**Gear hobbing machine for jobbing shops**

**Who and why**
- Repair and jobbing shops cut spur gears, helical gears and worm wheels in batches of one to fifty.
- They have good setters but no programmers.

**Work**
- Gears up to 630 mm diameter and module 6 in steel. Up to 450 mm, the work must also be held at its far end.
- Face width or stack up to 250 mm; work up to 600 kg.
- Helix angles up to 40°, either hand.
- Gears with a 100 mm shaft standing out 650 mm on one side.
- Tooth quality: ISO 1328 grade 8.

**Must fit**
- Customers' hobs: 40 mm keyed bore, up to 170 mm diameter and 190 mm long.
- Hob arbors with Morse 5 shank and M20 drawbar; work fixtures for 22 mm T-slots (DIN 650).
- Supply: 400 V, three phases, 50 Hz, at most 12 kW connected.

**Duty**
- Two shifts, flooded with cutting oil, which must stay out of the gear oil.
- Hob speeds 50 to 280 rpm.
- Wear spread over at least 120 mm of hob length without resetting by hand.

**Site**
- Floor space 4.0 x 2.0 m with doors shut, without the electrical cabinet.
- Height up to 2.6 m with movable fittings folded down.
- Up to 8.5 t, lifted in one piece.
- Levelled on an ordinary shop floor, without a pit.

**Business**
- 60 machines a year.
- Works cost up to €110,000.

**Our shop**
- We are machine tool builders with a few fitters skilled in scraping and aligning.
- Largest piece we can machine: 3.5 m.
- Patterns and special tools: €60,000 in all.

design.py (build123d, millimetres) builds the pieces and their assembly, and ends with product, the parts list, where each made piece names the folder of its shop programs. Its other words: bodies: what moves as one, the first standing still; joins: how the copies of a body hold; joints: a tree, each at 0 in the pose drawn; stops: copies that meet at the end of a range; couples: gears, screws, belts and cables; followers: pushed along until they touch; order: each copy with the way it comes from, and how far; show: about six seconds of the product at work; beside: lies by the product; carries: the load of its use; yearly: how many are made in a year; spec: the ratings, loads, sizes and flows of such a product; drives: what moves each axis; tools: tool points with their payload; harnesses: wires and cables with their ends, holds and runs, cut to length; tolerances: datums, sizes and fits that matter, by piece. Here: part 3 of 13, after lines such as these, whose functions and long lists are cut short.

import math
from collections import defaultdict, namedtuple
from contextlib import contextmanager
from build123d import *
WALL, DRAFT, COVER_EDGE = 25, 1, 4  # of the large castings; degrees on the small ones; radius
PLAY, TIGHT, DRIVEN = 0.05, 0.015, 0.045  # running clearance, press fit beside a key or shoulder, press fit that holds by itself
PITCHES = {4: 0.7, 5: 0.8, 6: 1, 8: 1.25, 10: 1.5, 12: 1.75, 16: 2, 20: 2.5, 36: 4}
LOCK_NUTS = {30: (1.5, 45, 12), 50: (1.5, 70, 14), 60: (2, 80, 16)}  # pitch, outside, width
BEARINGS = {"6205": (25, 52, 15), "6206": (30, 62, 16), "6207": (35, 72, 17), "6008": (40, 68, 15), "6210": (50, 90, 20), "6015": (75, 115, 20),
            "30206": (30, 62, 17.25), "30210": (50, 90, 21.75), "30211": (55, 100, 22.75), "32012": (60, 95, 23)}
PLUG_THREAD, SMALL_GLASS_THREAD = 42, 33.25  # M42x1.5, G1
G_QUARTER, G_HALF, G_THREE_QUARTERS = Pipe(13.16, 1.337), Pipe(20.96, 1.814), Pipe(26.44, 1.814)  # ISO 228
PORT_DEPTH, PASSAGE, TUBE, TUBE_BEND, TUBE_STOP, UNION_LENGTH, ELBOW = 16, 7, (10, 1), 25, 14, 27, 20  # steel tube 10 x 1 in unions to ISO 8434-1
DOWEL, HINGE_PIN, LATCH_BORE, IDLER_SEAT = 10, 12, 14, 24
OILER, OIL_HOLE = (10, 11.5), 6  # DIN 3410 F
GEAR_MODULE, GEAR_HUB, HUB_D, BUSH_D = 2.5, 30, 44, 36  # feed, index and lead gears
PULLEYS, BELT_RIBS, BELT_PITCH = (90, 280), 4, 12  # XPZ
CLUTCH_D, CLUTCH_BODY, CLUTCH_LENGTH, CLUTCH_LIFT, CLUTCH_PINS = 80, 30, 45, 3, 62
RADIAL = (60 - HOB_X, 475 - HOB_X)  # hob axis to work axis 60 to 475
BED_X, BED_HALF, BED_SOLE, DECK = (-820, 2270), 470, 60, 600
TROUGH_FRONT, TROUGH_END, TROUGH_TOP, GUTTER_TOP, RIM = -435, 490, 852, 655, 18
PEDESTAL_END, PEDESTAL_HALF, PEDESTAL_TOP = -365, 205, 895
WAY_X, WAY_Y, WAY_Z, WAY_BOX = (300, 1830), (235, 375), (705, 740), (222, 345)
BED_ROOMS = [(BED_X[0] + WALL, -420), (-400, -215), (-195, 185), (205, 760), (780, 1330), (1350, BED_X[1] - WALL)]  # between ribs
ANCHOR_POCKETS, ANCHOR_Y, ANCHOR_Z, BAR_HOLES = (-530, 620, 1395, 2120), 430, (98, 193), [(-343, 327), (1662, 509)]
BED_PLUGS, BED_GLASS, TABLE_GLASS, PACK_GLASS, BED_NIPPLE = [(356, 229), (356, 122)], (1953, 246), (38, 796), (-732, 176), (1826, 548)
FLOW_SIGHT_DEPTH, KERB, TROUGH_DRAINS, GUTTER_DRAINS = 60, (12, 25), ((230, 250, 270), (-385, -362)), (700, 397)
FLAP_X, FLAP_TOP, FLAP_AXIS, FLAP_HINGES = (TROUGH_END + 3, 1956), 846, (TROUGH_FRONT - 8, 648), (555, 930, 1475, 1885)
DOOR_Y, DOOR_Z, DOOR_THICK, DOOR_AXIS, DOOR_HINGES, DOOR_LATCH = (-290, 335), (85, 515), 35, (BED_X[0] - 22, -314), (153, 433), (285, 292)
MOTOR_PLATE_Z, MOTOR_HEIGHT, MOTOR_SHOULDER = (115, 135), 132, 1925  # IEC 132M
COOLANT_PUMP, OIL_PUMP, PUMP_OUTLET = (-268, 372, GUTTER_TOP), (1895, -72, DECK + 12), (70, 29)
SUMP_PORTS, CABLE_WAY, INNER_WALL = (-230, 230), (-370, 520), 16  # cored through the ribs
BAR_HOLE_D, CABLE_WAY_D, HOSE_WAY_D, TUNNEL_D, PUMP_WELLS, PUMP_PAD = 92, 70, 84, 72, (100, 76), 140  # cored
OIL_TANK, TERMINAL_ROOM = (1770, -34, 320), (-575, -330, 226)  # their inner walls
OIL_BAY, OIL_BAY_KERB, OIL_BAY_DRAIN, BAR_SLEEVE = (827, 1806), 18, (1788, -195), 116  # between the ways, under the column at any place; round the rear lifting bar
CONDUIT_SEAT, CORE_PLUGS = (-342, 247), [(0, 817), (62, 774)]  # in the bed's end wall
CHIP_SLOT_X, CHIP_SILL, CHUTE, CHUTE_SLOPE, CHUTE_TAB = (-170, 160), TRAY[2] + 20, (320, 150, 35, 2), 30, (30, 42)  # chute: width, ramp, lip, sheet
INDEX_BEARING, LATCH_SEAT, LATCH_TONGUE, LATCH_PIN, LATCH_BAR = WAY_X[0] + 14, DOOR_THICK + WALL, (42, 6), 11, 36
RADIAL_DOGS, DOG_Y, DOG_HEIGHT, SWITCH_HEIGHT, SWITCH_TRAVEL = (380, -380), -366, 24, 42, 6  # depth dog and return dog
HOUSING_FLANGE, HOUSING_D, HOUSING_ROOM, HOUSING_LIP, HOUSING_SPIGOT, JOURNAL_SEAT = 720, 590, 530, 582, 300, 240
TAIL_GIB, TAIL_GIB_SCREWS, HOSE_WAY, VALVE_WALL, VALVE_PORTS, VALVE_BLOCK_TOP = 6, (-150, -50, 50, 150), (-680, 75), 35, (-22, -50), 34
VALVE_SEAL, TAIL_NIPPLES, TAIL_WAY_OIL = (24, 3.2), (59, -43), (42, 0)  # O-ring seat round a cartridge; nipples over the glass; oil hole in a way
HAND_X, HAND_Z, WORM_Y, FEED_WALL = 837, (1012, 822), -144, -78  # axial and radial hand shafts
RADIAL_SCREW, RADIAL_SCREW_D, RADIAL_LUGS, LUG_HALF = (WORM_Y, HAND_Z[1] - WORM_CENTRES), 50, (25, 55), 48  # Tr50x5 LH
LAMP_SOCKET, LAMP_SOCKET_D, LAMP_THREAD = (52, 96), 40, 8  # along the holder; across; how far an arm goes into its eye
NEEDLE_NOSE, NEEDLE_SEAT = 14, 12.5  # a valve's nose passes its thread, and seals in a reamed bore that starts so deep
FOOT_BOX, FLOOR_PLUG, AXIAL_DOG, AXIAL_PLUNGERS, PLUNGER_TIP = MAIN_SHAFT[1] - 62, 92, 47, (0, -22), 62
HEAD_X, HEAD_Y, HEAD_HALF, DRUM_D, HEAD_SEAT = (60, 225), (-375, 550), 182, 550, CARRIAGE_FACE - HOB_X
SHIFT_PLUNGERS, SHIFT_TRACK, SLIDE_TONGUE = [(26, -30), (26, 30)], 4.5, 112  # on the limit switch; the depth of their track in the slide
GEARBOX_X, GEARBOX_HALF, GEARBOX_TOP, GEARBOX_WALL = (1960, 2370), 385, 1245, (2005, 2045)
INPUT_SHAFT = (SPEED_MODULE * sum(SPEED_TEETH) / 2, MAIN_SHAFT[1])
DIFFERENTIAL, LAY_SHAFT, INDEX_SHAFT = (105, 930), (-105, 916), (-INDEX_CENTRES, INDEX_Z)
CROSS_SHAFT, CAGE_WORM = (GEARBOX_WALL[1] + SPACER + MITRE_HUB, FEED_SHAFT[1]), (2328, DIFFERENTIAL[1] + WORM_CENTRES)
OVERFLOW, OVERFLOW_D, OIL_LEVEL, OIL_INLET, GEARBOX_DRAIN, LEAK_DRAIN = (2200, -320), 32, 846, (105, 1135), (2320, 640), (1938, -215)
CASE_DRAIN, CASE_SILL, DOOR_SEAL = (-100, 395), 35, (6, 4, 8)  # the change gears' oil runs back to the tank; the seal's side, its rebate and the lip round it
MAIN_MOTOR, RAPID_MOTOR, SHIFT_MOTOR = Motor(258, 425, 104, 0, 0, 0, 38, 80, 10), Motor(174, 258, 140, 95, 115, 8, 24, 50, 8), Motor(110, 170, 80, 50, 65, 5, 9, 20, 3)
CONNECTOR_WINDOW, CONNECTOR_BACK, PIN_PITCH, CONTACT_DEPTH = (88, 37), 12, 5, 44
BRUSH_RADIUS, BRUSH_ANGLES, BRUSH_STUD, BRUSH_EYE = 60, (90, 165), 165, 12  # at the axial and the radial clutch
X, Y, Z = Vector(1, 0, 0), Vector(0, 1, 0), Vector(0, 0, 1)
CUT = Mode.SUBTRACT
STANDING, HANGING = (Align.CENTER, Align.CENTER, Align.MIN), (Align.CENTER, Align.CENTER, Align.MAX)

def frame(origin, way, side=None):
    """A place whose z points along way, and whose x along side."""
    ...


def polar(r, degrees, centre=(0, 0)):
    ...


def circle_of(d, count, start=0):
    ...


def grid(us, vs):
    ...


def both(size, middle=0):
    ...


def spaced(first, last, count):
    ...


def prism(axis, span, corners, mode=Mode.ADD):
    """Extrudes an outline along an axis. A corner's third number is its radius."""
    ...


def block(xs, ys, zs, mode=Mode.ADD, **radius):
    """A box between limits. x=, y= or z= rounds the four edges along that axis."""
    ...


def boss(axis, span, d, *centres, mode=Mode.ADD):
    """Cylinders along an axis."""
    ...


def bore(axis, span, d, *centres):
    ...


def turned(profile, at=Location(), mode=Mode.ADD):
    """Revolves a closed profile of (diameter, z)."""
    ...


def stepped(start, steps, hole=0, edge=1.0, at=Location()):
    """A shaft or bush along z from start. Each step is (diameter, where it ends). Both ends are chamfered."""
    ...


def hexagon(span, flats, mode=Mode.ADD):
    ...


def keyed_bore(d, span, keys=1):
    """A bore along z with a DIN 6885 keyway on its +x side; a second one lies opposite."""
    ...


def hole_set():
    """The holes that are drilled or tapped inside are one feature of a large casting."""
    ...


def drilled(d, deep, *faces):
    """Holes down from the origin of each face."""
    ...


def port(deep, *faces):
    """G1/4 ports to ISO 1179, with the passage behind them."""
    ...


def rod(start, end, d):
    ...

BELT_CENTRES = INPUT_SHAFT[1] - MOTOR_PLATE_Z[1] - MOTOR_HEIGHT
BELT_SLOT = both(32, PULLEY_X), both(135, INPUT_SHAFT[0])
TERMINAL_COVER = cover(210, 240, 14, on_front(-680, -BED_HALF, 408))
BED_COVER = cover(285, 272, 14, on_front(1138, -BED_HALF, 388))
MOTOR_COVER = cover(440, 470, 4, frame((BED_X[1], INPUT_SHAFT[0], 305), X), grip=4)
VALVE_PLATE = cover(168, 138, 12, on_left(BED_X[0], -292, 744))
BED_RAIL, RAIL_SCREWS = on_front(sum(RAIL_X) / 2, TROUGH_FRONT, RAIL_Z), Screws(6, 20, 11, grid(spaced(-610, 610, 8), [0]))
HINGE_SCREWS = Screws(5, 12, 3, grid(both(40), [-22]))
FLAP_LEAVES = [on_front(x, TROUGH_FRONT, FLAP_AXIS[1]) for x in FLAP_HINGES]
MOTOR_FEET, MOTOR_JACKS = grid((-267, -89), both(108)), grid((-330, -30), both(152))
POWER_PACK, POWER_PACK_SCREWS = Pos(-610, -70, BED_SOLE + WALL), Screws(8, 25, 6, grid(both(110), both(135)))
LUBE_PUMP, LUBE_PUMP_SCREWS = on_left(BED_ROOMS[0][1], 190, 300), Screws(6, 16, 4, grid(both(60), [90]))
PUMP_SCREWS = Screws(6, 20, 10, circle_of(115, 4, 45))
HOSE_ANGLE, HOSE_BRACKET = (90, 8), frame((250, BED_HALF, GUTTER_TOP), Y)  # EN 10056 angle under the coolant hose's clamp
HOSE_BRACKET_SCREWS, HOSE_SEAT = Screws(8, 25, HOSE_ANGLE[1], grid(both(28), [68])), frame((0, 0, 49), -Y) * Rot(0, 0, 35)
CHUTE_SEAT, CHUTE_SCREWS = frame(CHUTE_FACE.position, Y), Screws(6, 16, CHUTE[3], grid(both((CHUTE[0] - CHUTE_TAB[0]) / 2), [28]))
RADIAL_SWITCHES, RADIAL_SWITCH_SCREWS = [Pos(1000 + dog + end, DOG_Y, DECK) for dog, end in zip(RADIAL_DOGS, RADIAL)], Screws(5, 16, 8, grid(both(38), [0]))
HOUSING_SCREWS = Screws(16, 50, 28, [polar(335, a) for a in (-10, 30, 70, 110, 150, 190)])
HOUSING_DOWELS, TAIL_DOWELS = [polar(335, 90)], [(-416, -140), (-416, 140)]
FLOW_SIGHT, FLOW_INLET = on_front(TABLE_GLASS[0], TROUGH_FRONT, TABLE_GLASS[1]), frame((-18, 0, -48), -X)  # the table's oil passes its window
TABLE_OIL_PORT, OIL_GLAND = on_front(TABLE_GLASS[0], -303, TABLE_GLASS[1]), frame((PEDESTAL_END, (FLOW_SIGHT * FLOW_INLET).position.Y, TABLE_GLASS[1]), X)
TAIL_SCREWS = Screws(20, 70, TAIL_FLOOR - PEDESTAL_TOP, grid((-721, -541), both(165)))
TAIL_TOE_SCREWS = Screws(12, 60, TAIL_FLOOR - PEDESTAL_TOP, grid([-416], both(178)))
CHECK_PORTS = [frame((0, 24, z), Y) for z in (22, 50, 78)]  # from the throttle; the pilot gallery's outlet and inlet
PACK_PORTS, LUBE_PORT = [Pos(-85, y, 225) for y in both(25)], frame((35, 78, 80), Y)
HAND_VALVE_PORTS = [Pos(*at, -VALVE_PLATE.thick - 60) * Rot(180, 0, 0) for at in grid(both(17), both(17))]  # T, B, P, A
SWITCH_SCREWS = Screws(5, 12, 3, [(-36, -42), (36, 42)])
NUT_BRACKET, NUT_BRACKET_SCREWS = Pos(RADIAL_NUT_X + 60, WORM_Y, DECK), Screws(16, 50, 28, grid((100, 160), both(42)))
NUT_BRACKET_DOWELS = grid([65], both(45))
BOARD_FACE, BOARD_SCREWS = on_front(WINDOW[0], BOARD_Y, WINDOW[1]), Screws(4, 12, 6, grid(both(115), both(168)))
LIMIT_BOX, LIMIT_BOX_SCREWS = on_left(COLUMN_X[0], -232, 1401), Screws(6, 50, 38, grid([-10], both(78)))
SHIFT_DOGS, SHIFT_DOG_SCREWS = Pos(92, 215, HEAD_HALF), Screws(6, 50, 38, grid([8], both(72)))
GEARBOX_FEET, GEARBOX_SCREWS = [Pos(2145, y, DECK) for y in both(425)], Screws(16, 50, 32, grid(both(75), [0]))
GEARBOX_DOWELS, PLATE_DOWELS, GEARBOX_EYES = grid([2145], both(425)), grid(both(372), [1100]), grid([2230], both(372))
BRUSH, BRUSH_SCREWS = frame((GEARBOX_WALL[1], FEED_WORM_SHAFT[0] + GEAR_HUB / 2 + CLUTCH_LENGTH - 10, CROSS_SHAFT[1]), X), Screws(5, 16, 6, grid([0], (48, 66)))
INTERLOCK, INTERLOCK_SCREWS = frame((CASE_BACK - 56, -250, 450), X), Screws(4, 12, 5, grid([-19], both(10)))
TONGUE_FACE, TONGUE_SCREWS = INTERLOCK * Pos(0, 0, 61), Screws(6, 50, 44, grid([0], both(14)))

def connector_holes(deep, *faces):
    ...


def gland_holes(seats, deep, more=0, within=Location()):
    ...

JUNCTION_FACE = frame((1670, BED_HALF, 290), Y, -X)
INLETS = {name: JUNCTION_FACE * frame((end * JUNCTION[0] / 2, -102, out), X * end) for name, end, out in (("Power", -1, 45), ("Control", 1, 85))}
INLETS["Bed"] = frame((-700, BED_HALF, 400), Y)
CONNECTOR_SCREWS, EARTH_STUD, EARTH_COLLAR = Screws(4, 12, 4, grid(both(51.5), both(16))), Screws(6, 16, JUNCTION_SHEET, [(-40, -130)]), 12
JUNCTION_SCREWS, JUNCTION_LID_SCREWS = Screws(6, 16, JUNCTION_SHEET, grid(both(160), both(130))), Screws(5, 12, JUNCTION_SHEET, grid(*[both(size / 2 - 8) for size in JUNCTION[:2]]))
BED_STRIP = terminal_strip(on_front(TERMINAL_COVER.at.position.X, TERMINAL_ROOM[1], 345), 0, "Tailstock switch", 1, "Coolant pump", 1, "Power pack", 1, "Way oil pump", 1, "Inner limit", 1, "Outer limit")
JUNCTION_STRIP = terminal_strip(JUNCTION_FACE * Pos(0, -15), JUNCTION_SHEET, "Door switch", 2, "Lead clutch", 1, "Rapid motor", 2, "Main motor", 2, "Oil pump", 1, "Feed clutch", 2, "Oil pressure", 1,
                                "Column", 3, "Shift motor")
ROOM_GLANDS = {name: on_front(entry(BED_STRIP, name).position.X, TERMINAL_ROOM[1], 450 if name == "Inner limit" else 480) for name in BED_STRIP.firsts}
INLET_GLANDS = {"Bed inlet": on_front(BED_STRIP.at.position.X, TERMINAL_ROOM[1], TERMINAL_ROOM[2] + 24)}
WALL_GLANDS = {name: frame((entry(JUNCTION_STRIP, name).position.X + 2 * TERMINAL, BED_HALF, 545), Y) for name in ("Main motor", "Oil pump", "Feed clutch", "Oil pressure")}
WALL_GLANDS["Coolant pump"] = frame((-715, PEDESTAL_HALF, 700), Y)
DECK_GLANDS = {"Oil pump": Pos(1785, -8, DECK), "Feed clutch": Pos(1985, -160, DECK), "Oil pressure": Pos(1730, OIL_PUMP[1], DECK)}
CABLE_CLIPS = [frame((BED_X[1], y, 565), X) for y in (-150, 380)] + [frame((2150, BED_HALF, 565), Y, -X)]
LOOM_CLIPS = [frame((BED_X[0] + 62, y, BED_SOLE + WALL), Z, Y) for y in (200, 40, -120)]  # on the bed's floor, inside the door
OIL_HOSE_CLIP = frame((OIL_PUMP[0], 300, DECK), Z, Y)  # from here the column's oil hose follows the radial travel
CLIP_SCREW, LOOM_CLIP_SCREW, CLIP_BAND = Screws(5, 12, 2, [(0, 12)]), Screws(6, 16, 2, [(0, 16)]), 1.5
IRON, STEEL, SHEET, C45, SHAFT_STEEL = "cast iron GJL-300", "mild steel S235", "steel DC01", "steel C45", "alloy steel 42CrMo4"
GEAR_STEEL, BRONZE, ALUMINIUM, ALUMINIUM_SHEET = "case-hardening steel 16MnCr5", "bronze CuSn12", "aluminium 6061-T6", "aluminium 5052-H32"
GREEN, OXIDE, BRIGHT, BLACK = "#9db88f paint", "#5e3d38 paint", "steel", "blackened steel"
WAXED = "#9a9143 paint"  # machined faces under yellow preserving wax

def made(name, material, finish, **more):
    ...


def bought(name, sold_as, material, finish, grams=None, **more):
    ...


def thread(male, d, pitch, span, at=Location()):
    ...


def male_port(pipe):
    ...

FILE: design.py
@bought("Stud brush", "brush holder for an M10 stud, with sprung bronze gauze brush for slip rings, wet or dry, 24 V 3 A", "brass", "brass", 35)
def make_stud_brush():
    with BuildPart() as holder:
        block((-11, 15), both(BRUSH_EYE - 1), both(BRUSH_EYE / 2), z=6)
        boss("x", (15, BRUSH_RADIUS - CLUTCH_D / 2), 6)
        bore("z", both(BRUSH_EYE), 10.5)
    return holder.part


@bought("Slip coupling", "friction safety coupling 70 x 70, slips at 6 N m, both bores 24 with keyways", C45, BLACK, 1700)
def make_slip_coupling():
    with BuildPart() as coupling:
        stepped(0, [(46, 15), (70, 55), (46, 70)])
        keyed_bore(RAPID_MOTOR.shaft, (0, 70))
    return coupling.part


@bought("Lamp socket", "lampholder E27, plain body 40 x 44, with lead", "porcelain", "white plastic", 70, threads=[thread(False, 26, 3.629, (LAMP_SOCKET[1], LAMP_SOCKET[1] - 22))])
def make_lamp_socket():
    with BuildPart() as socket:
        stepped(LAMP_SOCKET[0], [(LAMP_SOCKET_D, LAMP_SOCKET[1])])
        drilled(26, 22, Pos(0, 0, LAMP_SOCKET[1]))
    return socket.part


RADIAL_SWITCH_TYPE = "precision limit switch, roller plunger, 1 NC 1 NO, 240 V 3 A, IP67"
ROLLER_TOP = WAY_Z[0] - PLAY - 25 - DOG_HEIGHT - DECK + 4  # a dog presses it in by 4


@bought("Radial switch", RADIAL_SWITCH_TYPE, "aluminium", "grey paint", 210)
def make_radial_switch():
    with BuildPart() as body:
        block(both(45), both(14), (0, RADIAL_SWITCH_SCREWS.grip), z=4)
        block(both(31), both(14), (0, SWITCH_HEIGHT), z=3)
        bore("z", (SWITCH_HEIGHT - 12 - SWITCH_TRAVEL, SWITCH_HEIGHT), 10.1)
        RADIAL_SWITCH_SCREWS.clear()
    return body.part


@bought("Radial switch plunger", RADIAL_SWITCH_TYPE, "stainless steel", BRIGHT, 15)
def make_radial_switch_plunger():
    with BuildPart() as plunger:
        boss("z", (SWITCH_HEIGHT - 12, ROLLER_TOP - 8), 10)
        boss("y", both(2), 11, (0, ROLLER_TOP - 5.5))
    return plunger.part


INTERLOCK_TYPE = "safety door switch 31 x 96, tongue from the front, 2 NC 1 NO"


@bought("Door switch", INTERLOCK_TYPE, "PA6-GF30", "red plastic", 110)
def make_door_switch():
    with BuildPart() as body:
        block((-82, 14), both(15.5), (0, 31), z=2)
        block(both(2.5), both(10), (8, 31), CUT)
        INTERLOCK_SCREWS.clear(over=31)
    return body.part


@bought("Door switch tongue", INTERLOCK_TYPE, "stainless steel", BRIGHT, 40, threads=[thread(False, 6, 1, (61, 55), Pos(*at)) for at in TONGUE_SCREWS.points])
def make_door_switch_tongue():
    with BuildPart() as tongue:
        block(both(1.5), both(8), (10, 55))
        block(both(7), both(21), (55, 61), z=3)
        bore("z", (55, 61), TONGUE_SCREWS.d, *TONGUE_SCREWS.points)
    return tongue.part


@bought("Clutch brush", "brush holder with sprung bronze gauze brush for slip rings in oil, 24 V 3 A", "brass", "brass", 120)
def make_clutch_brush():
    with BuildPart() as holder:
        block(both(8), (-9, 74), (0, BRUSH_SCREWS.grip), z=4)
        stepped(0, [(15, 30), (6, CROSS_SHAFT[0] - CLUTCH_D / 2 - GEARBOX_WALL[1])], edge=0.5)
        BRUSH_SCREWS.clear()
    return holder.part


def make_lock_nut(d):
    _, outside, wide = LOCK_NUTS[d]
    with BuildPart() as nut:
        stepped(0, [(outside, wide)], d, 2.5)
        with PolarLocations(outside / 2, 3):
            Box(5, 6, wide, align=STANDING, mode=CUT)
    return nut.part


def make_o_ring(hole, cord):
    with BuildPart() as ring:
        Torus((hole + cord) / 2, cord / 2)
    return ring.part


def make_key(wide, high, long):
    with BuildPart() as key:
        with BuildSketch():
            SlotOverall(long, wide)
        extrude(amount=high)
    return key.part


def make_inner_ring(number):
    hole, outside, wide = BEARINGS[number]
    across = lambda share: hole + share * (outside - hole)
    with BuildPart() as ring:
        if len(number) == 4:
            boss("z", (0, wide), across(0.32))
            bore("z", (0, wide), hole)
        else:  # the cone with its taper rollers; its back is the upper face
            turned([(hole, 2), (across(0.58), 2), (across(0.82), 0.8 * wide), (across(0.45), 0.88 * wide), (across(0.45), wide), (hole, wide)])
    return ring.part


def make_outer_ring(number):
    hole, outside, wide = BEARINGS[number]
    across = lambda share: hole + share * (outside - hole) + 0.08
    with BuildPart() as ring:
        if len(number) == 4:
            boss("z", (0, wide), outside)
            bore("z", (0, wide), across(0.32))
            for span in ((0, 0.3), (wide - 0.3, wide)):
                bore("z", span, across(0.72))
        else:  # the cup; its back is the lower face
            turned([(across(0.58), 0), (outside, 0), (outside, 0.8 * wide), (across(0.82), 0.8 * wide), (across(0.58), 2)])
    return ring.part


def motor_body(motor, box, reach):
    """Shields, finned stator housing and terminal box, behind z = 0."""
    front, back = -0.2 * motor.body, 0.4 * motor.body - motor.long
    with BuildSketch(Plane.XY.offset(back)) as finned:
        Circle(0.44 * motor.body)
        with PolarLocations(0.45 * motor.body, 24):
            Rectangle(0.1 * motor.body, 0.02 * motor.body)
    extrude(finned.sketch, front - back)
    boss("z", (front, front / 2), 0.96 * motor.body)
    boss("z", (front, 0), motor.flange)
    block(both(box / 2), (0.4 * motor.body, reach), (front - box, front), y=6)
    if motor.spigot:
        boss("z", (0, 3), motor.spigot)
        bore("z", (-2 * motor.screw, 0), motor.screw, *circle_of(motor.circle, 4, 45))
    stepped(-motor.long, [(motor.body, back)], edge=0.04 * motor.body)  # fan cowl
    bore("z", (-motor.long, 3 - motor.long), 0.14 * motor.body, *circle_of(0.6 * motor.body, 10))
    bore("z", (back, 3), motor.shaft + 0.1)


def motor_shaft(motor):
    stepped(0.4 * motor.body - motor.long + 0.1, [(motor.shaft + TIGHT, motor.reach)], edge=0.5)
    block((0, motor.shaft / 2 + min(3, 0.4 * motor.key)), both(motor.key / 2), (5, motor.reach - 3))


def flange_threads(motor):
    return [thread(False, motor.screw, PITCHES[motor.screw], (0, -2 * motor.screw), Pos(*at)) for at in circle_of(motor.circle, 4, 45)]


MAIN_MOTOR_TYPE = "three-phase motor 7.5 kW, 1450 rpm, 400 V, on feet, frame 132M"
RAPID_MOTOR_TYPE = "three-phase motor 1.1 kW, 1420 rpm, 400 V, flange B14, frame 90S"
SHIFT_MOTOR_TYPE = "three-phase motor 90 W, 1340 rpm, 400 V, flange B14, frame 56"


@bought("Main motor", MAIN_MOTOR_TYPE, "aluminium", "grey paint", 49400)
def make_main_motor():
    with BuildPart() as motor:
        motor_body(MAIN_MOTOR, 120, 188)
        for side in (-1, 1):
            prism("z", (-285, -71), [(side * u, v - MOTOR_HEIGHT) for u, v in ((67, 0), (125, 0), (125, 16), (88, 16), (88, 68), (67, 68))])
        bore("y", (-MOTOR_HEIGHT, 16 - MOTOR_HEIGHT), 12, *[(across, along) for along, across in MOTOR_FEET])
    return motor.part


@bought("Main motor shaft", MAIN_MOTOR_TYPE, C45, BRIGHT, 3600)
def make_main_motor_shaft():
    with BuildPart() as shaft:
        motor_shaft(MAIN_MOTOR)
    return shaft.part


@bought("Rapid motor", RAPID_MOTOR_TYPE, "aluminium", "grey paint", 11650, threads=flange_threads(RAPID_MOTOR))
def make_rapid_motor():
    with BuildPart() as motor:
        motor_body(RAPID_MOTOR, 98, 134)
    return motor.part


@bought("Rapid motor shaft", RAPID_MOTOR_TYPE, C45, BRIGHT, 850)
def make_rapid_motor_shaft():
    with BuildPart() as shaft:
        motor_shaft(RAPID_MOTOR)
    return shaft.part


@bought("Shift motor", SHIFT_MOTOR_TYPE, "aluminium", "grey paint", 2925, threads=flange_threads(SHIFT_MOTOR))
def make_shift_motor():
    with BuildPart() as motor:
        motor_body(SHIFT_MOTOR, 70, 96)
    return motor.part


@bought("Shift motor shaft", SHIFT_MOTOR_TYPE, C45, BRIGHT, 75)
def make_shift_motor_shaft():
    with BuildPart() as shaft:
        motor_shaft(SHIFT_MOTOR)
    return shaft.part


CLUTCH_TYPE = "electromagnetic tooth clutch 100 N m, 24 V 24 W, slip ring, bore 30"


@bought("Clutch body", CLUTCH_TYPE, C45, BLACK, 900)
def make_clutch_body():
    with BuildPart() as body:
        stepped(0, [(HUB_D, 2), (CLUTCH_D - 4, 6), (CLUTCH_D, 14), (CLUTCH_D - 4, 17), (CLUTCH_D, CLUTCH_BODY)], edge=0.5)
        with Locations((0, 0, CLUTCH_BODY)), PolarLocations(CLUTCH_D / 2 - 4, 12, 15):
            Box(5, 6, CLUTCH_LIFT - 0.5, align=STANDING)
        boss("z", (CLUTCH_BODY, CLUTCH_LENGTH - 0.1), HUB_D)
        keyed_bore(30, (0, CLUTCH_LENGTH))
    return body.part


@bought("Clutch armature", CLUTCH_TYPE, C45, BRIGHT, 300)
def make_clutch_armature():
    thick = CLUTCH_LENGTH - CLUTCH_BODY
    with BuildPart() as armature:
        stepped(0, [(CLUTCH_D, thick)], HUB_D + 0.2, 0.5)
        with PolarLocations(CLUTCH_D / 2 - 3, 12, 15):
            Box(8, 6.2, CLUTCH_LIFT, align=STANDING, mode=CUT)
        bore("z", (0, thick), 6.1, *circle_of(CLUTCH_PINS, 3, 60))
    return armature.part


@bought("V-belt", "banded V-belt XPZ, 4 ribs, 1650 long", "rubber", "black rubber", 480, flexible=True)
def make_v_belt():
    small, large = PULLEYS[0] / 2, PULLEYS[1] / 2
    lean = 90 + math.degrees(math.asin((large - small) / BELT_CENTRES))
    low, high = polar(small, lean), polar(large, lean, (BELT_CENTRES, 0))
    ribs = spaced(*both(BELT_PITCH * (BELT_RIBS - 1) / 2), BELT_RIBS)
    with BuildPart() as belt:
        with BuildLine() as pitch_line:
            Line(low, high)
            ThreePointArc(high, (BELT_CENTRES + large, 0), (high[0], -high[1]))
            Line((high[0], -high[1]), (low[0], -low[1]))
            ThreePointArc((low[0], -low[1]), (-small, 0), low)
        with BuildSketch(Plane(origin=(*low, 0), x_dir=(*polar(1, lean), 0), z_dir=(*polar(1, lean - 90), 0))):
            Polygon((4, ribs[0] - 5), *[(r, at + side) for at in ribs for r, side in ((2.5, -5), (-6, -2.4), (-6, 2.4), (2.5, 5))], (4, ribs[-1] + 5), align=None)
        sweep(path=pitch_line.wire())
    return belt.part


def immersion_pump(deep, body, outlet):
    """Its flange lies on z = 0. It draws at its foot and delivers toward +x."""
    reach, high = PUMP_OUTLET
    stepped(-deep, [(body, 40 - deep), (50, 0), (130, 10), (72, 58), (100, 170)], edge=6)
    block(both(32), (45, 82), (85, 149))
    boss("x", (0, reach), 36, (0, high))
    bore("x", (reach - PORT_DEPTH, reach), outlet.d, (0, high))
    bore("x", (0, reach), 0.7 * outlet.d, (0, high))
    bore("z", (-deep, high + 12), 24)
    bore("z", (0, 10), 7, *PUMP_SCREWS.points)


PUMP_PORT, GAUGE_PORT, BRANCH_PORT = [frame(way * reach + Z * PUMP_OUTLET[1], way) for way, reach in ((X, PUMP_OUTLET[0]), (-X, 45), (Vector(polar(1, 120)), 45))]


@bought("Coolant pump", "coolant immersion pump 40 L/min, 550 deep, 120 W, 400 V", "cast iron", "grey paint", 7200, threads=[thread(False, *G_THREE_QUARTERS, (0, -PORT_DEPTH), PUMP_PORT)])
def make_coolant_pump():
    with BuildPart() as pump:
        immersion_pump(550, 96, G_THREE_QUARTERS)
    return pump.part


def female_ports(faces):
    return [thread(False, *G_QUARTER, (0, 2 - PORT_DEPTH), face) for face in faces]


@bought("Oil pump", "immersion gear pump 6 L/min, with filter and relief valve 2 bar, 500 deep, 90 W, 400 V", "cast iron", "grey paint", 6500, threads=female_ports([PUMP_PORT, GAUGE_PORT, BRANCH_PORT]))
def make_oil_pump():
    with BuildPart() as pump:
        immersion_pump(500, 70, G_QUARTER)
        boss("x", (GAUGE_PORT.position.X, -20), 28, (0, PUMP_OUTLET[1]))
        rod((BRANCH_PORT * Pos(0, 0, -25)).position, BRANCH_PORT.position, 28)
        port(40, GAUGE_PORT, BRANCH_PORT)
    return pump.part


@bought("Hydraulic power pack", "hydraulic power pack 0.75 kW 400 V, gear pump 6 L/min, relief valve 30 bar, tank 8 L", STEEL, "grey paint", 21000, threads=female_ports(PACK_PORTS))
def make_hydraulic_power_pack():
    with BuildPart() as pack:
        block(both(125), both(150), (0, 6), z=10)
        block(both(125), both(120), (6, 160), z=20)
        stepped(160, [(120, 185), (156, 360)], edge=8, at=Pos(35, 0))
        block((-115, -55), both(55), (160, 225))  # valve block
        boss("z", (160, 190), 40, (-85, 90))  # filler
        block((0, 70), (-114, -60), (250, 320), y=5)  # terminal box
        bore("z", (0, 6), 9, *POWER_PACK_SCREWS.points)
        port(40, *PACK_PORTS)
    return pack.part


@bought("Lubrication pump", "way oil pump 40 W 24 V, 15 bar, with a 2 L reservoir", "aluminium", "grey paint", 2800, threads=[thread(False, 10, 1, (0, -10), LUBE_PORT)])
def make_lubrication_pump():
    with BuildPart() as pump:
        block(both(75), (0, 102), (0, 4))
        block(both(80), (-120, 10), (0, 120), y=15)
        block(both(70), (10, 78), (4, 110), y=8)
        bore("z", (0, 4), 7, *LUBE_PUMP_SCREWS.points)
        drilled(10, 10, LUBE_PORT)
        drilled(4, 30, LUBE_PORT)
    return pump.part


def sight_glass(screwed, head):
    stepped(-12, [(screwed, 0), (head, 7)], edge=1.5)
    turned([(0, 3), (0.55 * head, 3), (0.68 * head, 7), (0, 7)], mode=CUT)


@bought("Sight glass", "oil sight glass M42x1.5", "aluminium", "aluminium", 70, threads=[thread(True, PLUG_THREAD, 1.5, (0, -12))])
def make_sight_glass():
    with BuildPart() as glass:
        sight_glass(PLUG_THREAD, 68)
    return glass.part


@bought("Flow sight glass", "oil flow indicator M42x1.5 for a wall, with two sockets for tube 6", "aluminium", "aluminium", 160, threads=[thread(True, PLUG_THREAD, 1.5, (0, -12))])
def make_flow_sight_glass():
    with BuildPart() as glass:
        sight_glass(PLUG_THREAD, 68)
        boss("z", (-FLOW_SIGHT_DEPTH, -12), 36)
        bore("z", (-FLOW_SIGHT_DEPTH, 0), 6)
        drilled(6, 16, FLOW_INLET)
    return glass.part


@bought("Ball oiler", "ball oiler DIN 3410 F 10, to drive in", "brass", "brass", 5)
def make_ball_oiler():
    with BuildPart() as oiler:
        stepped(-OILER[1], [(OILER[0] + DRIVEN, 0)], edge=0.5)
        bore("z", (-OILER[1], -4), OIL_HOLE)
        bore("z", (-1, 0), 4)
    return oiler.part


@bought("Small sight glass", "oil sight glass G1", "brass", "#8f8350 paint", 90, threads=[thread(True, SMALL_GLASS_THREAD, 2.309, (0, -12))])
def make_small_sight_glass():
    with BuildPart() as glass:
        sight_glass(SMALL_GLASS_THREAD, 52)
    return glass.part


@bought("Screw plug", "flanged screw plug M42x1.5", STEEL, "#6d6a5c paint", 260, threads=[thread(True, PLUG_THREAD, 1.5, (0, -12))])
def make_screw_plug():
    with BuildPart() as plug:
        stepped(-12, [(PLUG_THREAD, 0), (72, 6)], edge=1.5)
        hexagon((-3, 6), 14, CUT)
    return plug.part


@bought("Oil nipple", "oil nipple M10x1", STEEL, "zinc steel", 12, threads=[thread(True, 10, 1, (0, -8))])
def make_oil_nipple():
    with BuildPart() as nipple:
        stepped(-8, [(10, 8), (7, 11), (9, 16)], 2)
        hexagon((0, 8), 19)
        bore("z", (0, 8), 2)
    return nipple.part


HINGE_TYPE = "steel butt hinge 120 x 68 x 3, its moving half to screw on or to weld on"


@bought("Hinge fixed leaf", HINGE_TYPE, STEEL, GREEN, 150)
def make_hinge_fixed_leaf():
    with BuildPart() as leaf:
        block(both(60), (-34, -7.5), (0, 3))
        for span in ((-60, -30), (30, 60)):
            block(span, (-8, 0), (0, 3))
            boss("x", span, 14, (0, 8))
        bore("x", both(60), 8.1, (0, 8))
        bore("z", (0, 3), 5.5, *HINGE_SCREWS.points)
    return leaf.part


@bought("Hinge moving leaf", HINGE_TYPE, STEEL, GREEN, 190)
def make_hinge_moving_leaf():
    with BuildPart() as leaf:
        block(both(60), (-34, -7.5), (0, 3))
        block(both(29.9), (-8, 0), (0, 3))
        boss("x", both(29.9), 14, (0, 8))
        boss("x", both(60), 8, (0, 8))
        bore("z", (0, 3), 5.5, *HINGE_SCREWS.points)
    return leaf.part


@bought("Flap hinge knuckle", HINGE_TYPE, STEEL, GREEN, 110)
def make_flap_hinge_knuckle():
    with BuildPart() as knuckle:
        block(both(29.9), (0, 14), (0, 3))
        boss("x", both(29.9), 14, (0, 8))
        boss("x", both(60), 8, (0, 8))
    return knuckle.part


def make_panel_device(kind):
    """The front part of a 22 mm panel device: bezel, barrel and its button, lens or grip."""
    with BuildPart() as device:
        stepped(-14, [(22, 0), (42, 7), (32, 13)], edge=1.5)
        if kind == "selector":
            block(both(5), both(21), (13, 30), z=4)
        elif kind == "lever":
            prism("z", (13, 32), [(-44, 22, 3), (-48, 14, 3), (40, -34, 5), (50, -14, 5)])
    return device.part


STOP_TYPE = "emergency stop button 22 mm, 60 mm head, twist release"


@bought("Emergency stop body", STOP_TYPE, "PA6", "black plastic", 14, threads=[thread(True, 22, 1.5, (0, -14))])
def make_emergency_stop_body():
    with BuildPart() as body:
        stepped(-14, [(22, 0), (36, 11)])
        bore("z", (2, 11), 18.2)
    return body.part


@bought("Emergency stop head", STOP_TYPE, "PA6", "red plastic", 20)
def make_emergency_stop_head():
    with BuildPart() as head:
        boss("z", (17, 30), 60)
        fillet(head.edges().sort_by(Axis.Z)[-1], 9)
        boss("z", (7, 17), 18)
    return head.part


@bought("Contact block", "22 mm fixing ring with contact blocks, 1 NO + 1 NC, 10 A", "PA6", "grey plastic", 30, threads=[thread(False, 22, 1.5, (0, -14))])
def make_contact_block():
    with BuildPart() as contacts:
        boss("z", (-16, 0), 30)
        block(both(15), both(20), (-CONTACT_DEPTH, -16), z=2)
        bore("z", (-14, 0), 22)
        bore("z", (-CONTACT_DEPTH, 4 - CONTACT_DEPTH), 6.5, *grid(both(10), both(14)))
    return contacts.part


SWITCH_TYPE = "enclosed rotary cam switch 16 A, 3 positions 1-0-2"


@bought("Tailstock switch", SWITCH_TYPE, "aluminium", "#4a4a52 paint", 520)
def make_tailstock_switch():
    with BuildPart() as switch:
        block(both(48), both(55), (0, 34), z=5)
        chamfer(switch.edges().group_by(Axis.Z)[-1], 2)
        bore("z", (14, 34), 10.1)
        SWITCH_SCREWS.clear(over=31)
    return switch.part


@bought("Tailstock switch knob", SWITCH_TYPE, "bakelite", "black plastic", 30)
def make_tailstock_switch_knob():
    with BuildPart() as knob:
        stepped(14.1, [(10, 34.1), (36, 42)])
        prism("z", (42, 60), [(-8, 28, 5), (-5, -32, 3), (5, -32, 3), (8, 28, 5)])
    return knob.part


@bought("Ball knob", "ball knob DIN 319 C32, M8, black", "bakelite", "black plastic", 22.5, threads=[thread(False, 8, 1.25, (0, 14.5))])
def make_ball_knob():
    with BuildPart() as ball:
        with Locations((0, 0, 13)):
            Sphere(16)
        bore("z", (-4, 0), 32)
        bore("z", (0, 15.5), 8)
    return ball.part


@bought("Needle valve", "screw-in needle valve M20x1.5 with knob, sealed nose 14", STEEL, "chrome", 260, threads=[thread(True, 20, 1.5, (0, -7.5))])
def make_needle_valve():
    with BuildPart() as valve:
        boss("z", (9, 32), 44)
        fillet(valve.edges().sort_by(Axis.Z)[-1], 15)
        stepped(-17, [(NEEDLE_NOSE, -NEEDLE_SEAT), (10, -7.5), (20, 0), (56, 9)])
        bore("z", (-17, -8), 3)  # in at the nose, out at the neck
        bore("x", both(7), 2.5, (0, -10))
    return valve.part


CARTRIDGE_THREAD = [thread(True, 20, 1.5, (-VALVE_WALL - VALVE_SEAL[1], -VALVE_WALL - 13))]


def cartridge(*front):
    """A valve that screws through a wall into its block. The oil passes between its neck and its nose."""
    stepped(-VALVE_WALL - 40, [(16 - PLAY, -VALVE_WALL - 30), (14, -VALVE_WALL - 13), (20, 0), *front])
    bore("z", (-VALVE_WALL - 40, -VALVE_WALL - 17), PASSAGE)
    bore("y", both(8), 6, (0, VALVE_PORTS[0] - VALVE_WALL))


@bought("Throttle valve", "screw-in throttle valve M20x1.5 with square spindle", STEEL, WAXED, 340, threads=CARTRIDGE_THREAD)
def make_throttle_valve():
    with BuildPart() as valve:
        cartridge((54, 6), (34, 18), (24, 28))
        block(both(8), both(8), (28, 52), z=2)
    return valve.part


@bought("Pressure valve", "screw-in pressure reducing valve M20x1.5 with knob and free return", STEEL, BLACK, 260, threads=CARTRIDGE_THREAD)
def make_pressure_valve():
    with BuildPart() as valve:
        cartridge((62, 3), (22, 42))
    return valve.part

@bought("Check valve", "vented pilot-operated check valve G1/4 for a cylinder's port, through pilot gallery", STEEL, "zinc steel", 620, threads=male_port(G_QUARTER) + female_ports(CHECK_PORTS))
def make_check_valve():
    with BuildPart() as valve:
        stepped(-12, [(G_QUARTER.d, 0), (20, 8)])
        block(both(14), (-14, 24), (6, 94), z=2)
        port(24, *CHECK_PORTS)
        for span in ((-12, 27), (45, 83)):
            bore("z", span, PASSAGE + 1)
    return valve.part


VALVE_TYPE = "rotary hand valve 4/3 with detents, 30 bar, ports G1/4, panel neck M42x1.5"


@bought("Hand valve", VALVE_TYPE, STEEL, BLACK, 1900, threads=[thread(True, PLUG_THREAD, 1.5, (6, -6)), *female_ports(HAND_VALVE_PORTS)])
def make_hand_valve():
    with BuildPart() as valve:
        stepped(-VALVE_PLATE.thick - 60, [(76, -VALVE_PLATE.thick), (PLUG_THREAD, 6)])
        bore("z", (-30, 6), 14.1)
        port(30, *HAND_VALVE_PORTS)
    return valve.part


@bought("Hand valve spindle", VALVE_TYPE, C45, BRIGHT, 70)
def make_hand_valve_spindle():
    with BuildPart() as spindle:
        stepped(-29.9, [(14, 30)])
        block((6, 7), both(7), (7, 30), CUT)
    return spindle.part


@made("Valve nut", C45, BLACK, threads=[thread(False, PLUG_THREAD, 1.5, (0, 6))])
def make_valve_nut():
    with BuildPart() as nut:
        stepped(0, [(72, 6)], PLUG_THREAD)
        bore("z", (0, 6), 4, *circle_of(51, 2))  # for a pin spanner
    return nut.part


@made("Hand valve knob", ALUMINIUM, "aluminium")
def make_hand_valve_knob():
    with BuildPart() as knob:
        boss("z", (6.5, 18), 56)
        prism("z", (18, 46), [(-28, 26, 5), (0, -38, 4), (34, -24, 4), (4, 36, 5)])
        bore("z", (6.5, 32), 14)
        bore("x", (0, 28), 6, (0, 12))
    return knob.part


@bought("Oil cock", "screw-in oil cock M20x1.5 with lever", "brass", WAXED, 380, threads=[thread(True, 20, 1.5, (0, -16))])
def make_oil_cock():
    with BuildPart() as cock:
        stepped(-16, [(20, 0), (60, 22), (36, 44)], edge=2)
        rod((0, 0, 33), (12, -72, 38), 12)
    return cock.part


def switch_box(wide, high, deep, screws):
    block(both(wide / 2), both(high / 2), (0, deep - 10), z=4)
    block(both(wide / 2 - 1), both(high / 2 - 1), (deep - 10, deep - 8), z=3)
    block(both(wide / 2), both(high / 2), (deep - 8, deep), z=4)
    screws.clear(over=deep)


LIMIT_BOX_TYPE, SHIFT_LIMIT_TYPE = "multiple limit switch, 3 plungers, 240 V 3 A", "double limit switch, long plungers, 240 V 3 A"


def plunger(d, long):
    """Its rounded tip is the origin."""
    boss("z", (-long, 0), d)
    fillet(edges().sort_by(Axis.Z)[-1], d / 2 - 0.5)


@bought("Limit switch box", LIMIT_BOX_TYPE, "aluminium", GREEN, 930)
def make_limit_switch_box():
    with BuildPart() as box:
        switch_box(84, 182, 50, LIMIT_BOX_SCREWS)
        boss("z", (50, PLUNGER_TIP), 10, (22, 0))  # a spare
        bore("z", (PLUNGER_TIP - 24 - SWITCH_TRAVEL, 50), 10.1, *grid(AXIAL_PLUNGERS, [0]))
    return box.part


@bought("Axial switch plunger", LIMIT_BOX_TYPE, "stainless steel", BRIGHT, 14)
def make_axial_switch_plunger():
    with BuildPart() as pin:
        plunger(10, 24)
    return pin.part


SHIFT_PLUNGER = HEAD_HALF - SLIDE_TONGUE + SHIFT_TRACK - 0.5  # stands out of the switch


@bought("Shift limit switch", SHIFT_LIMIT_TYPE, "aluminium", WAXED, 600)
def make_shift_limit_switch():
    with BuildPart() as box:
        switch_box(66, 172, 44, SHIFT_DOG_SCREWS)
        bore("z", (0, 20 + SWITCH_TRAVEL), 8.1, *SHIFT_PLUNGERS)
    return box.part


@bought("Shift switch plunger", SHIFT_LIMIT_TYPE, "stainless steel", BRIGHT, 35)
def make_shift_switch_plunger():
    with BuildPart() as pin:
        plunger(8, SHIFT_PLUNGER + 20)
    return pin.part


@bought("Door magnet", "pot magnet 16 x 5, 50 N", STEEL, "zinc steel", 7)
def make_door_magnet():
    with BuildPart() as magnet:
        boss("z", (-5, 0), 16 - PLAY)
    return magnet.part


@bought("Lamp bulb", "lamp bulb E27, 24 V 40 W", "glass", "clear", 30, threads=[thread(True, 26, 3.629, (0, -22))])
def make_lamp_bulb():
    with BuildPart() as bulb:
        stepped(-22, [(26, 0), (33, 35)])
        with Locations((0, 0, 55)):
            Sphere(30)
    return bulb.part


@bought("Programme board", "plug board, 6 x 14 sockets, 24 V", "phenolic laminate", "#a8906e plastic", 900)
def make_programme_board():
    with BuildPart() as board:
        block(both(122), both(175), (0, 6))
        bore("z", (2, 6), 6, *grid(spaced(-90, 90, 6), spaced(-150, 150, 14)))
        BOARD_SCREWS.clear()
    return board.part


@bought("Door pane", "toughened glass pane 244 x 350 x 3, bedded in silicone", "glass", "clear", 640)
def make_door_pane():
    with BuildPart() as pane:
        block(both(122), both(175), (0, 3), z=6)
    return pane.part


# ---------------------------------------------------------------- Bed
@made("Bed", IRON, GREEN, threads=[thread(False, 20, 2.5, (0, -36), Pos(*at, PEDESTAL_TOP)) for at in TAIL_SCREWS.points])
def make_bed():
    left, right = BED_X
    inside, floor = BED_HALF - WALL, BED_SOLE + WALL
    with BuildPart() as bed:
        prism("z", (BED_SOLE, DECK), [(left, -BED_HALF, 35), (right, -BED_HALF, 20), (right, BED_HALF, 20), (left, BED_HALF, 10)])
        prism("x", (left, GEARBOX_X[0] - 50), [(-BED_HALF, DECK - 38), (TROUGH_FRONT, DECK), (-BED_HALF, DECK)], CUT)  # shoulder
        prism("z", (DECK, TROUGH_TOP), [(left, TROUGH_FRONT, 40), (TROUGH_END, TROUGH_FRONT), (TROUGH_END, TROUGH_FRONT + RIM),
                                        (PEDESTAL_END, TROUGH_FRONT + RIM), (PEDESTAL_END, PEDESTAL_HALF), (left, PEDESTAL_HALF)])
        prism("z", (TROUGH_TOP - 14, TROUGH_TOP), [(left + RIM, TROUGH_FRONT + RIM, 22), (PEDESTAL_END, TROUGH_FRONT + RIM), (PEDESTAL_END, -PEDESTAL_HALF - 14), (left + RIM, -PEDESTAL_HALF - 14)], CUT)
        block((left, PEDESTAL_END), both(PEDESTAL_HALF), (TROUGH_TOP, PEDESTAL_TOP))
        block((TROUGH_END, GEARBOX_X[0] - 15), (TROUGH_FRONT, TROUGH_FRONT + RIM), (DECK, FLAP_AXIS[1] - 4))  # rim under the flap
        block((TROUGH_END, TROUGH_END + 20), (TROUGH_FRONT + 3, TROUGH_FRONT + RIM), (DECK, FLAP_TOP - 10))  # the flap shuts on this
        prism("z", (DECK, GUTTER_TOP), [(left, PEDESTAL_HALF), (left + RIM, PEDESTAL_HALF), (left + RIM, BED_HALF - RIM), (GEARBOX_X[0] - 15, BED_HALF - RIM), (GEARBOX_X[0] - 15, BED_HALF), (left, BED_HALF, 10)])
        for side in (-1, 1):
            way = [(WAY_BOX[0], DECK), (WAY_BOX[1], DECK), (WAY_BOX[1], WAY_Z[0]), (WAY_Y[1], WAY_Z[0]), (WAY_Y[1], WAY_Z[1]), (WAY_Y[0], WAY_Z[1]), (WAY_BOX[0], WAY_Z[1] - 10)]
            prism("x", WAY_X, [(side * y, z) for y, z in way])
        # Dams across both gutters keep the flood in the table's trough, and a kerb keeps splashes from the belt
        block((TROUGH_END, TROUGH_END + 20), (TROUGH_FRONT + RIM, -WAY_BOX[1]), (DECK, FLAP_AXIS[1] - 4))
        block((TROUGH_END, TROUGH_END + 20), (WAY_BOX[1], BED_HALF - RIM), (DECK, GUTTER_TOP))
        block((BELT_SLOT[0][0] - KERB[0], BELT_SLOT[0][1]), (BELT_SLOT[1][0] - KERB[0], BELT_SLOT[1][1] + KERB[0]), (DECK, DECK + KERB[1]))
        stop = HAND_X - RADIAL_LUGS[1] + RADIAL[0]
        block((stop - WALL, stop), both(WAY_BOX[0]), (DECK, WAY_Z[0] + 5))  # chip dam and the column's front stop
        for end, side in zip(OIL_BAY, (-1, 1)):  # kerbs keep the column's oil apart from the coolant
            block((end, end + side * KERB[0]), both(WAY_BOX[0]), (DECK, DECK + OIL_BAY_KERB))
        for room in BED_ROOMS:
            block(room, both(inside), (floor, DECK - WALL), CUT, z=15)
        # The second to fourth rooms are the coolant sump, the last has the gearbox's oil tank, the first the terminal room
        for y in SUMP_PORTS:
            block((BED_ROOMS[1][1], BED_ROOMS[3][0]), both(90, y), (floor, floor + 130), CUT, x=30)
        block((BED_ROOMS[4][1], BED_ROOMS[5][0]), both(200), (floor + 90, DECK - WALL - 90), CUT, x=60)
        for wall, mode in ((INNER_WALL, Mode.ADD), (0, CUT)):
            block((OIL_TANK[0] - wall, right - WALL), (-inside, OIL_TANK[1] + wall), (floor, OIL_TANK[2]), mode)
            block((left + WALL, TERMINAL_ROOM[0] + wall), (-inside, TERMINAL_ROOM[1] + wall), (TERMINAL_ROOM[2] - wall, DECK - WALL), mode)
        bore("x", (BED_ROOMS[0][1], BED_ROOMS[5][0]), CABLE_WAY_D, CABLE_WAY)
        for room in ((WAY_X[0] + 40, BED_ROOMS[3][1]), BED_ROOMS[4], (BED_ROOMS[5][0], WAY_X[1] - 20)):
            for side in (-1, 1):
                block(room, (side * (WAY_BOX[0] + 22), side * (WAY_BOX[1] - 22)), (DECK - WALL, WAY_Z[1] - WALL), CUT)
        block((left + WALL, PEDESTAL_END - WALL), (TROUGH_FRONT + WALL, PEDESTAL_HALF - WALL), (DECK, TROUGH_TOP - 36), CUT, z=20)
        block((left + 80, PEDESTAL_END - 110), both(120), (DECK - WALL, PEDESTAL_TOP - 35), CUT, z=30)
        for side in (-1, 1):
            for x in ANCHOR_POCKETS:
                block(both(102, x), (side * (BED_HALF - 100), side * inside), (floor, 210))
                block(both(86, x), (side * (BED_HALF - 85), side * BED_HALF), ANCHOR_Z, CUT, y=14)
        bore("z", (BED_SOLE, ANCHOR_Z[0]), 18, *grid(ANCHOR_POCKETS, both(ANCHOR_Y)))
        block((-186, 152), (-BED_HALF, -inside), (283, 540), CUT, y=18)  # chip window
        block(CHIP_SLOT_X, (inside, BED_HALF), (CHIP_SILL, 420), CUT, y=5)  # chip outlet
        boss("y", both(inside), BAR_SLEEVE, BAR_HOLES[1])  # a sleeve keeps hands from the belt
        block(both(INNER_WALL / 2, BAR_HOLES[1][0]), both(WAY_BOX[0]), (BAR_HOLES[1][1], DECK - WALL))
        bore("y", both(BED_HALF), BAR_HOLE_D, *BAR_HOLES)
        bore("x", (left, left + 20), 60, CONDUIT_SEAT)  # a web keeps the terminal room shut until a conduit is fitted
        bore("x", (left, left + 2), 50, *CORE_PLUGS)  # the rims of two core plugs
        bore("y", (-BED_HALF, -inside), PLUG_THREAD, *BED_PLUGS, BED_GLASS)
        bore("y", (-BED_HALF, -inside), SMALL_GLASS_THREAD, PACK_GLASS)
        bore("y", (-BED_HALF, -inside), 10, BED_NIPPLE)
        bore("y", (TROUGH_FRONT, TROUGH_FRONT + RIM), PLUG_THREAD, TABLE_GLASS)
        for plate in (TERMINAL_COVER, BED_COVER, MOTOR_COVER, VALVE_PLATE):
            opening(plate, WALL)
        block((left, left + WALL), (DOOR_Y[0] + 25, DOOR_Y[1] - 25), (DOOR_Z[0] + 20, DOOR_Z[1] - 20), CUT, x=25)
        for z in DOOR_HINGES:
            block((DOOR_AXIS[0] - 16, left + 16), both(16, DOOR_AXIS[1]), (z - 32, z), z=15)
            bore("z", (z - 32, z), HINGE_PIN, DOOR_AXIS)
        bore("z", (DECK - WALL, DECK), HOUSING_SPIGOT)
        block(CHIP_SLOT_X, (372, 440), (DECK - WALL, DECK), CUT, z=20)  # chips and coolant fall through here
        for (x, y, z), well in zip((COOLANT_PUMP, OIL_PUMP), PUMP_WELLS):
            boss("z", (DECK, z), PUMP_PAD, (x, y))
            bore("z", (DECK - WALL, z), well, (x, y))
        bore("z", (DECK - WALL, DECK), 25, OVERFLOW, OIL_BAY_DRAIN, (stop + 40, 100))  # oil runs back to its tank, and what splashes over the dam to the sump
        bore("z", (DECK - WALL, DECK), 10, LEAK_DRAIN)
        bore("x", (right - WALL, right), OVERFLOW_D + 3, CASE_DRAIN)
        bore("z", (DECK - WALL, DECK), 12, *grid(*TROUGH_DRAINS), *grid([GUTTER_DRAINS[0]], both(GUTTER_DRAINS[1])))  # to the sump
        bore("z", (PEDESTAL_TOP - 35, PEDESTAL_TOP), HOSE_WAY_D, HOSE_WAY)
        drilled(8, WALL, OIL_GLAND)
        drilled(12, 14, OIL_GLAND)
        block(*BELT_SLOT, (DECK - WALL, DECK + KERB[1]), CUT)
        bore("x", (WAY_X[0] + 40, WAY_X[1]), TUNNEL_D, INDEX_SHAFT)
        bore("x", (WAY_X[0], WAY_X[0] + 40), BEARINGS["6008"][1], INDEX_SHAFT)  # the index shaft's floating bearing
        jacks = [(MOTOR_SHOULDER + x, INPUT_SHAFT[0] + y) for x, y in MOTOR_JACKS]
        bore("z", (BED_SOLE, floor), 16, *jacks)
        with hole_set():
            drilled(POWER_PACK_SCREWS.d, WALL, *POWER_PACK_SCREWS.seats([POWER_PACK], 0))
            drilled(DOWEL, 24, *[Pos(*at, DECK) for at in HOUSING_DOWELS + GEARBOX_DOWELS], *[Pos(*at, PEDESTAL_TOP) for at in TAIL_DOWELS])
            drilled(DOWEL, 24, *[NUT_BRACKET * Pos(*at) for at in NUT_BRACKET_DOWELS])
            TAIL_SCREWS.tap(Pos(0, 0, PEDESTAL_TOP))
            TAIL_TOE_SCREWS.tap(Pos(0, 0, PEDESTAL_TOP))
            HOUSING_SCREWS.tap(Pos(0, 0, DECK))
            GEARBOX_SCREWS.tap(*GEARBOX_FEET)
            NUT_BRACKET_SCREWS.tap(NUT_BRACKET)
            RAIL_SCREWS.tap(BED_RAIL)
            HINGE_SCREWS.tap(*FLAP_LEAVES)
            PUMP_SCREWS.tap(Pos(COOLANT_PUMP), Pos(OIL_PUMP))
            CHUTE_SCREWS.tap(CHUTE_SEAT)
            RADIAL_SWITCH_SCREWS.tap(*RADIAL_SWITCHES)
            LUBE_PUMP_SCREWS.tap(LUBE_PUMP)
            for seats in (ROOM_GLANDS, INLET_GLANDS, WALL_GLANDS, DECK_GLANDS):
                gland_holes(seats, WALL)
            drilled(8, WALL, *RADIAL_SWITCHES)
            connector_holes(WALL, INLETS["Bed"])
            EARTH_STUD.tap(JUNCTION_FACE)
            for strip in (BED_STRIP, JUNCTION_STRIP):
                strip.screws.tap(strip.face)
            JUNCTION_SCREWS.tap(JUNCTION_FACE)
            CLIP_SCREW.tap(*CABLE_CLIPS)
            drilled(LOOM_CLIP_SCREW.d, WALL, *LOOM_CLIP_SCREW.seats(LOOM_CLIPS, 0))
            LOOM_CLIP_SCREW.tap(OIL_HOSE_CLIP)
            HOSE_BRACKET_SCREWS.tap(HOSE_BRACKET)
    return bed.part


def opening(plate, deep):
    """The cored opening behind a cover, and the cover's tapped holes."""
    with BuildSketch(Plane(plate.at)) as hole:
        RectangleRounded(plate.wide - 48, plate.high - 48, 20)
    extrude(hole.sketch, -deep, mode=CUT)
    plate.screws.tap(plate.at)


def cover_plate(plate, corner=12):
    block(both(plate.wide / 2), both(plate.high / 2), (0, plate.thick), z=corner)
    if plate.thick > 10:
        fillet(edges().group_by(Axis.Z)[-1], COVER_EDGE)
    plate.screws.clear(over=plate.thick)


@made("Terminal cover", IRON, GREEN)
def make_terminal_cover():
    with BuildPart() as plate:
        cover_plate(TERMINAL_COVER)
    return plate.part


@made("Bed cover", IRON, GREEN)
def make_bed_cover():
    with BuildPart() as plate:
        cover_plate(BED_COVER)
    return plate.part


@made("Motor cover", STEEL, GREEN)
def make_motor_cover():
    with BuildPart() as plate:
        cover_plate(MOTOR_COVER)
        with BuildSketch(), GridLocations(180, 28, 2, 12):
            SlotOverall(150, 8)
        extrude(amount=MOTOR_COVER.thick, mode=CUT)
    return plate.part


@made("Valve plate", STEEL, GREEN)
def make_valve_plate():
    with BuildPart() as plate:
        cover_plate(VALVE_PLATE, 8)
        bore("z", (0, VALVE_PLATE.thick), PLUG_THREAD + 0.5)
    return plate.part


@made("Bed door", IRON, GREEN)
def make_bed_door():
    face = BED_X[0] - DOOR_THICK
    with BuildPart() as door:
        block((face, BED_X[0]), DOOR_Y, DOOR_Z, x=32)
        fillet(door.edges().group_by(Axis.X)[0], 16)
        block((face + 10, BED_X[0]), (DOOR_Y[0] + 16, DOOR_Y[1] - 16), (DOOR_Z[0] + 16, DOOR_Z[1] - 16), CUT, x=20)
        for z in DOOR_HINGES:
            block(both(16, DOOR_AXIS[0]), (DOOR_AXIS[1] - 16, DOOR_Y[0] + 15), (z, z + 32), z=15)
            bore("z", (z, z + 32), HINGE_PIN + 0.1, DOOR_AXIS)
        boss("x", (face, BED_X[0]), 36, DOOR_LATCH)
        bore("x", (face, BED_X[0]), LATCH_BORE, DOOR_LATCH)
    return door.part


@made("Latch knob", C45, BLACK)
def make_latch_knob():
    with BuildPart() as knob:
        stepped(0, [(24, 22), (20, 46)])
        bore("z", (0, 21), LATCH_BORE)
        bore("y", both(12), 4, (0, LATCH_PIN))
        bore("y", both(12), 12, (0, LATCH_BAR))
    return knob.part


LATCH_NUT = -LATCH_SEAT - LATCH_TONGUE[1]


@made("Latch spindle", C45, BLACK, threads=[thread(True, 10, 1.5, (LATCH_NUT - 12, LATCH_NUT + 2))])
def make_latch_spindle():
    with BuildPart() as spindle:
        stepped(LATCH_NUT - 12, [(10, -LATCH_SEAT), (20, -DOOR_THICK - 0.8), (LATCH_BORE - PLAY, 19)])
        for side in (-1, 1):
            block(both(5), (side * 4, side * 5), (LATCH_NUT - 12, -LATCH_SEAT), CUT)
        bore("y", both(12), 4, (0, LATCH_PIN))
    return spindle.part


@made("Latch tongue", STEEL, BLACK)
def make_latch_tongue():
    reach, thick = LATCH_TONGUE
    with BuildPart() as tongue:
        block((-reach, 12), both(12), (0, thick), z=11)
        with BuildSketch():
            Circle(5.15)
            Rectangle(12, 8.3, mode=Mode.INTERSECT)
        extrude(amount=thick, mode=CUT)
    return tongue.part
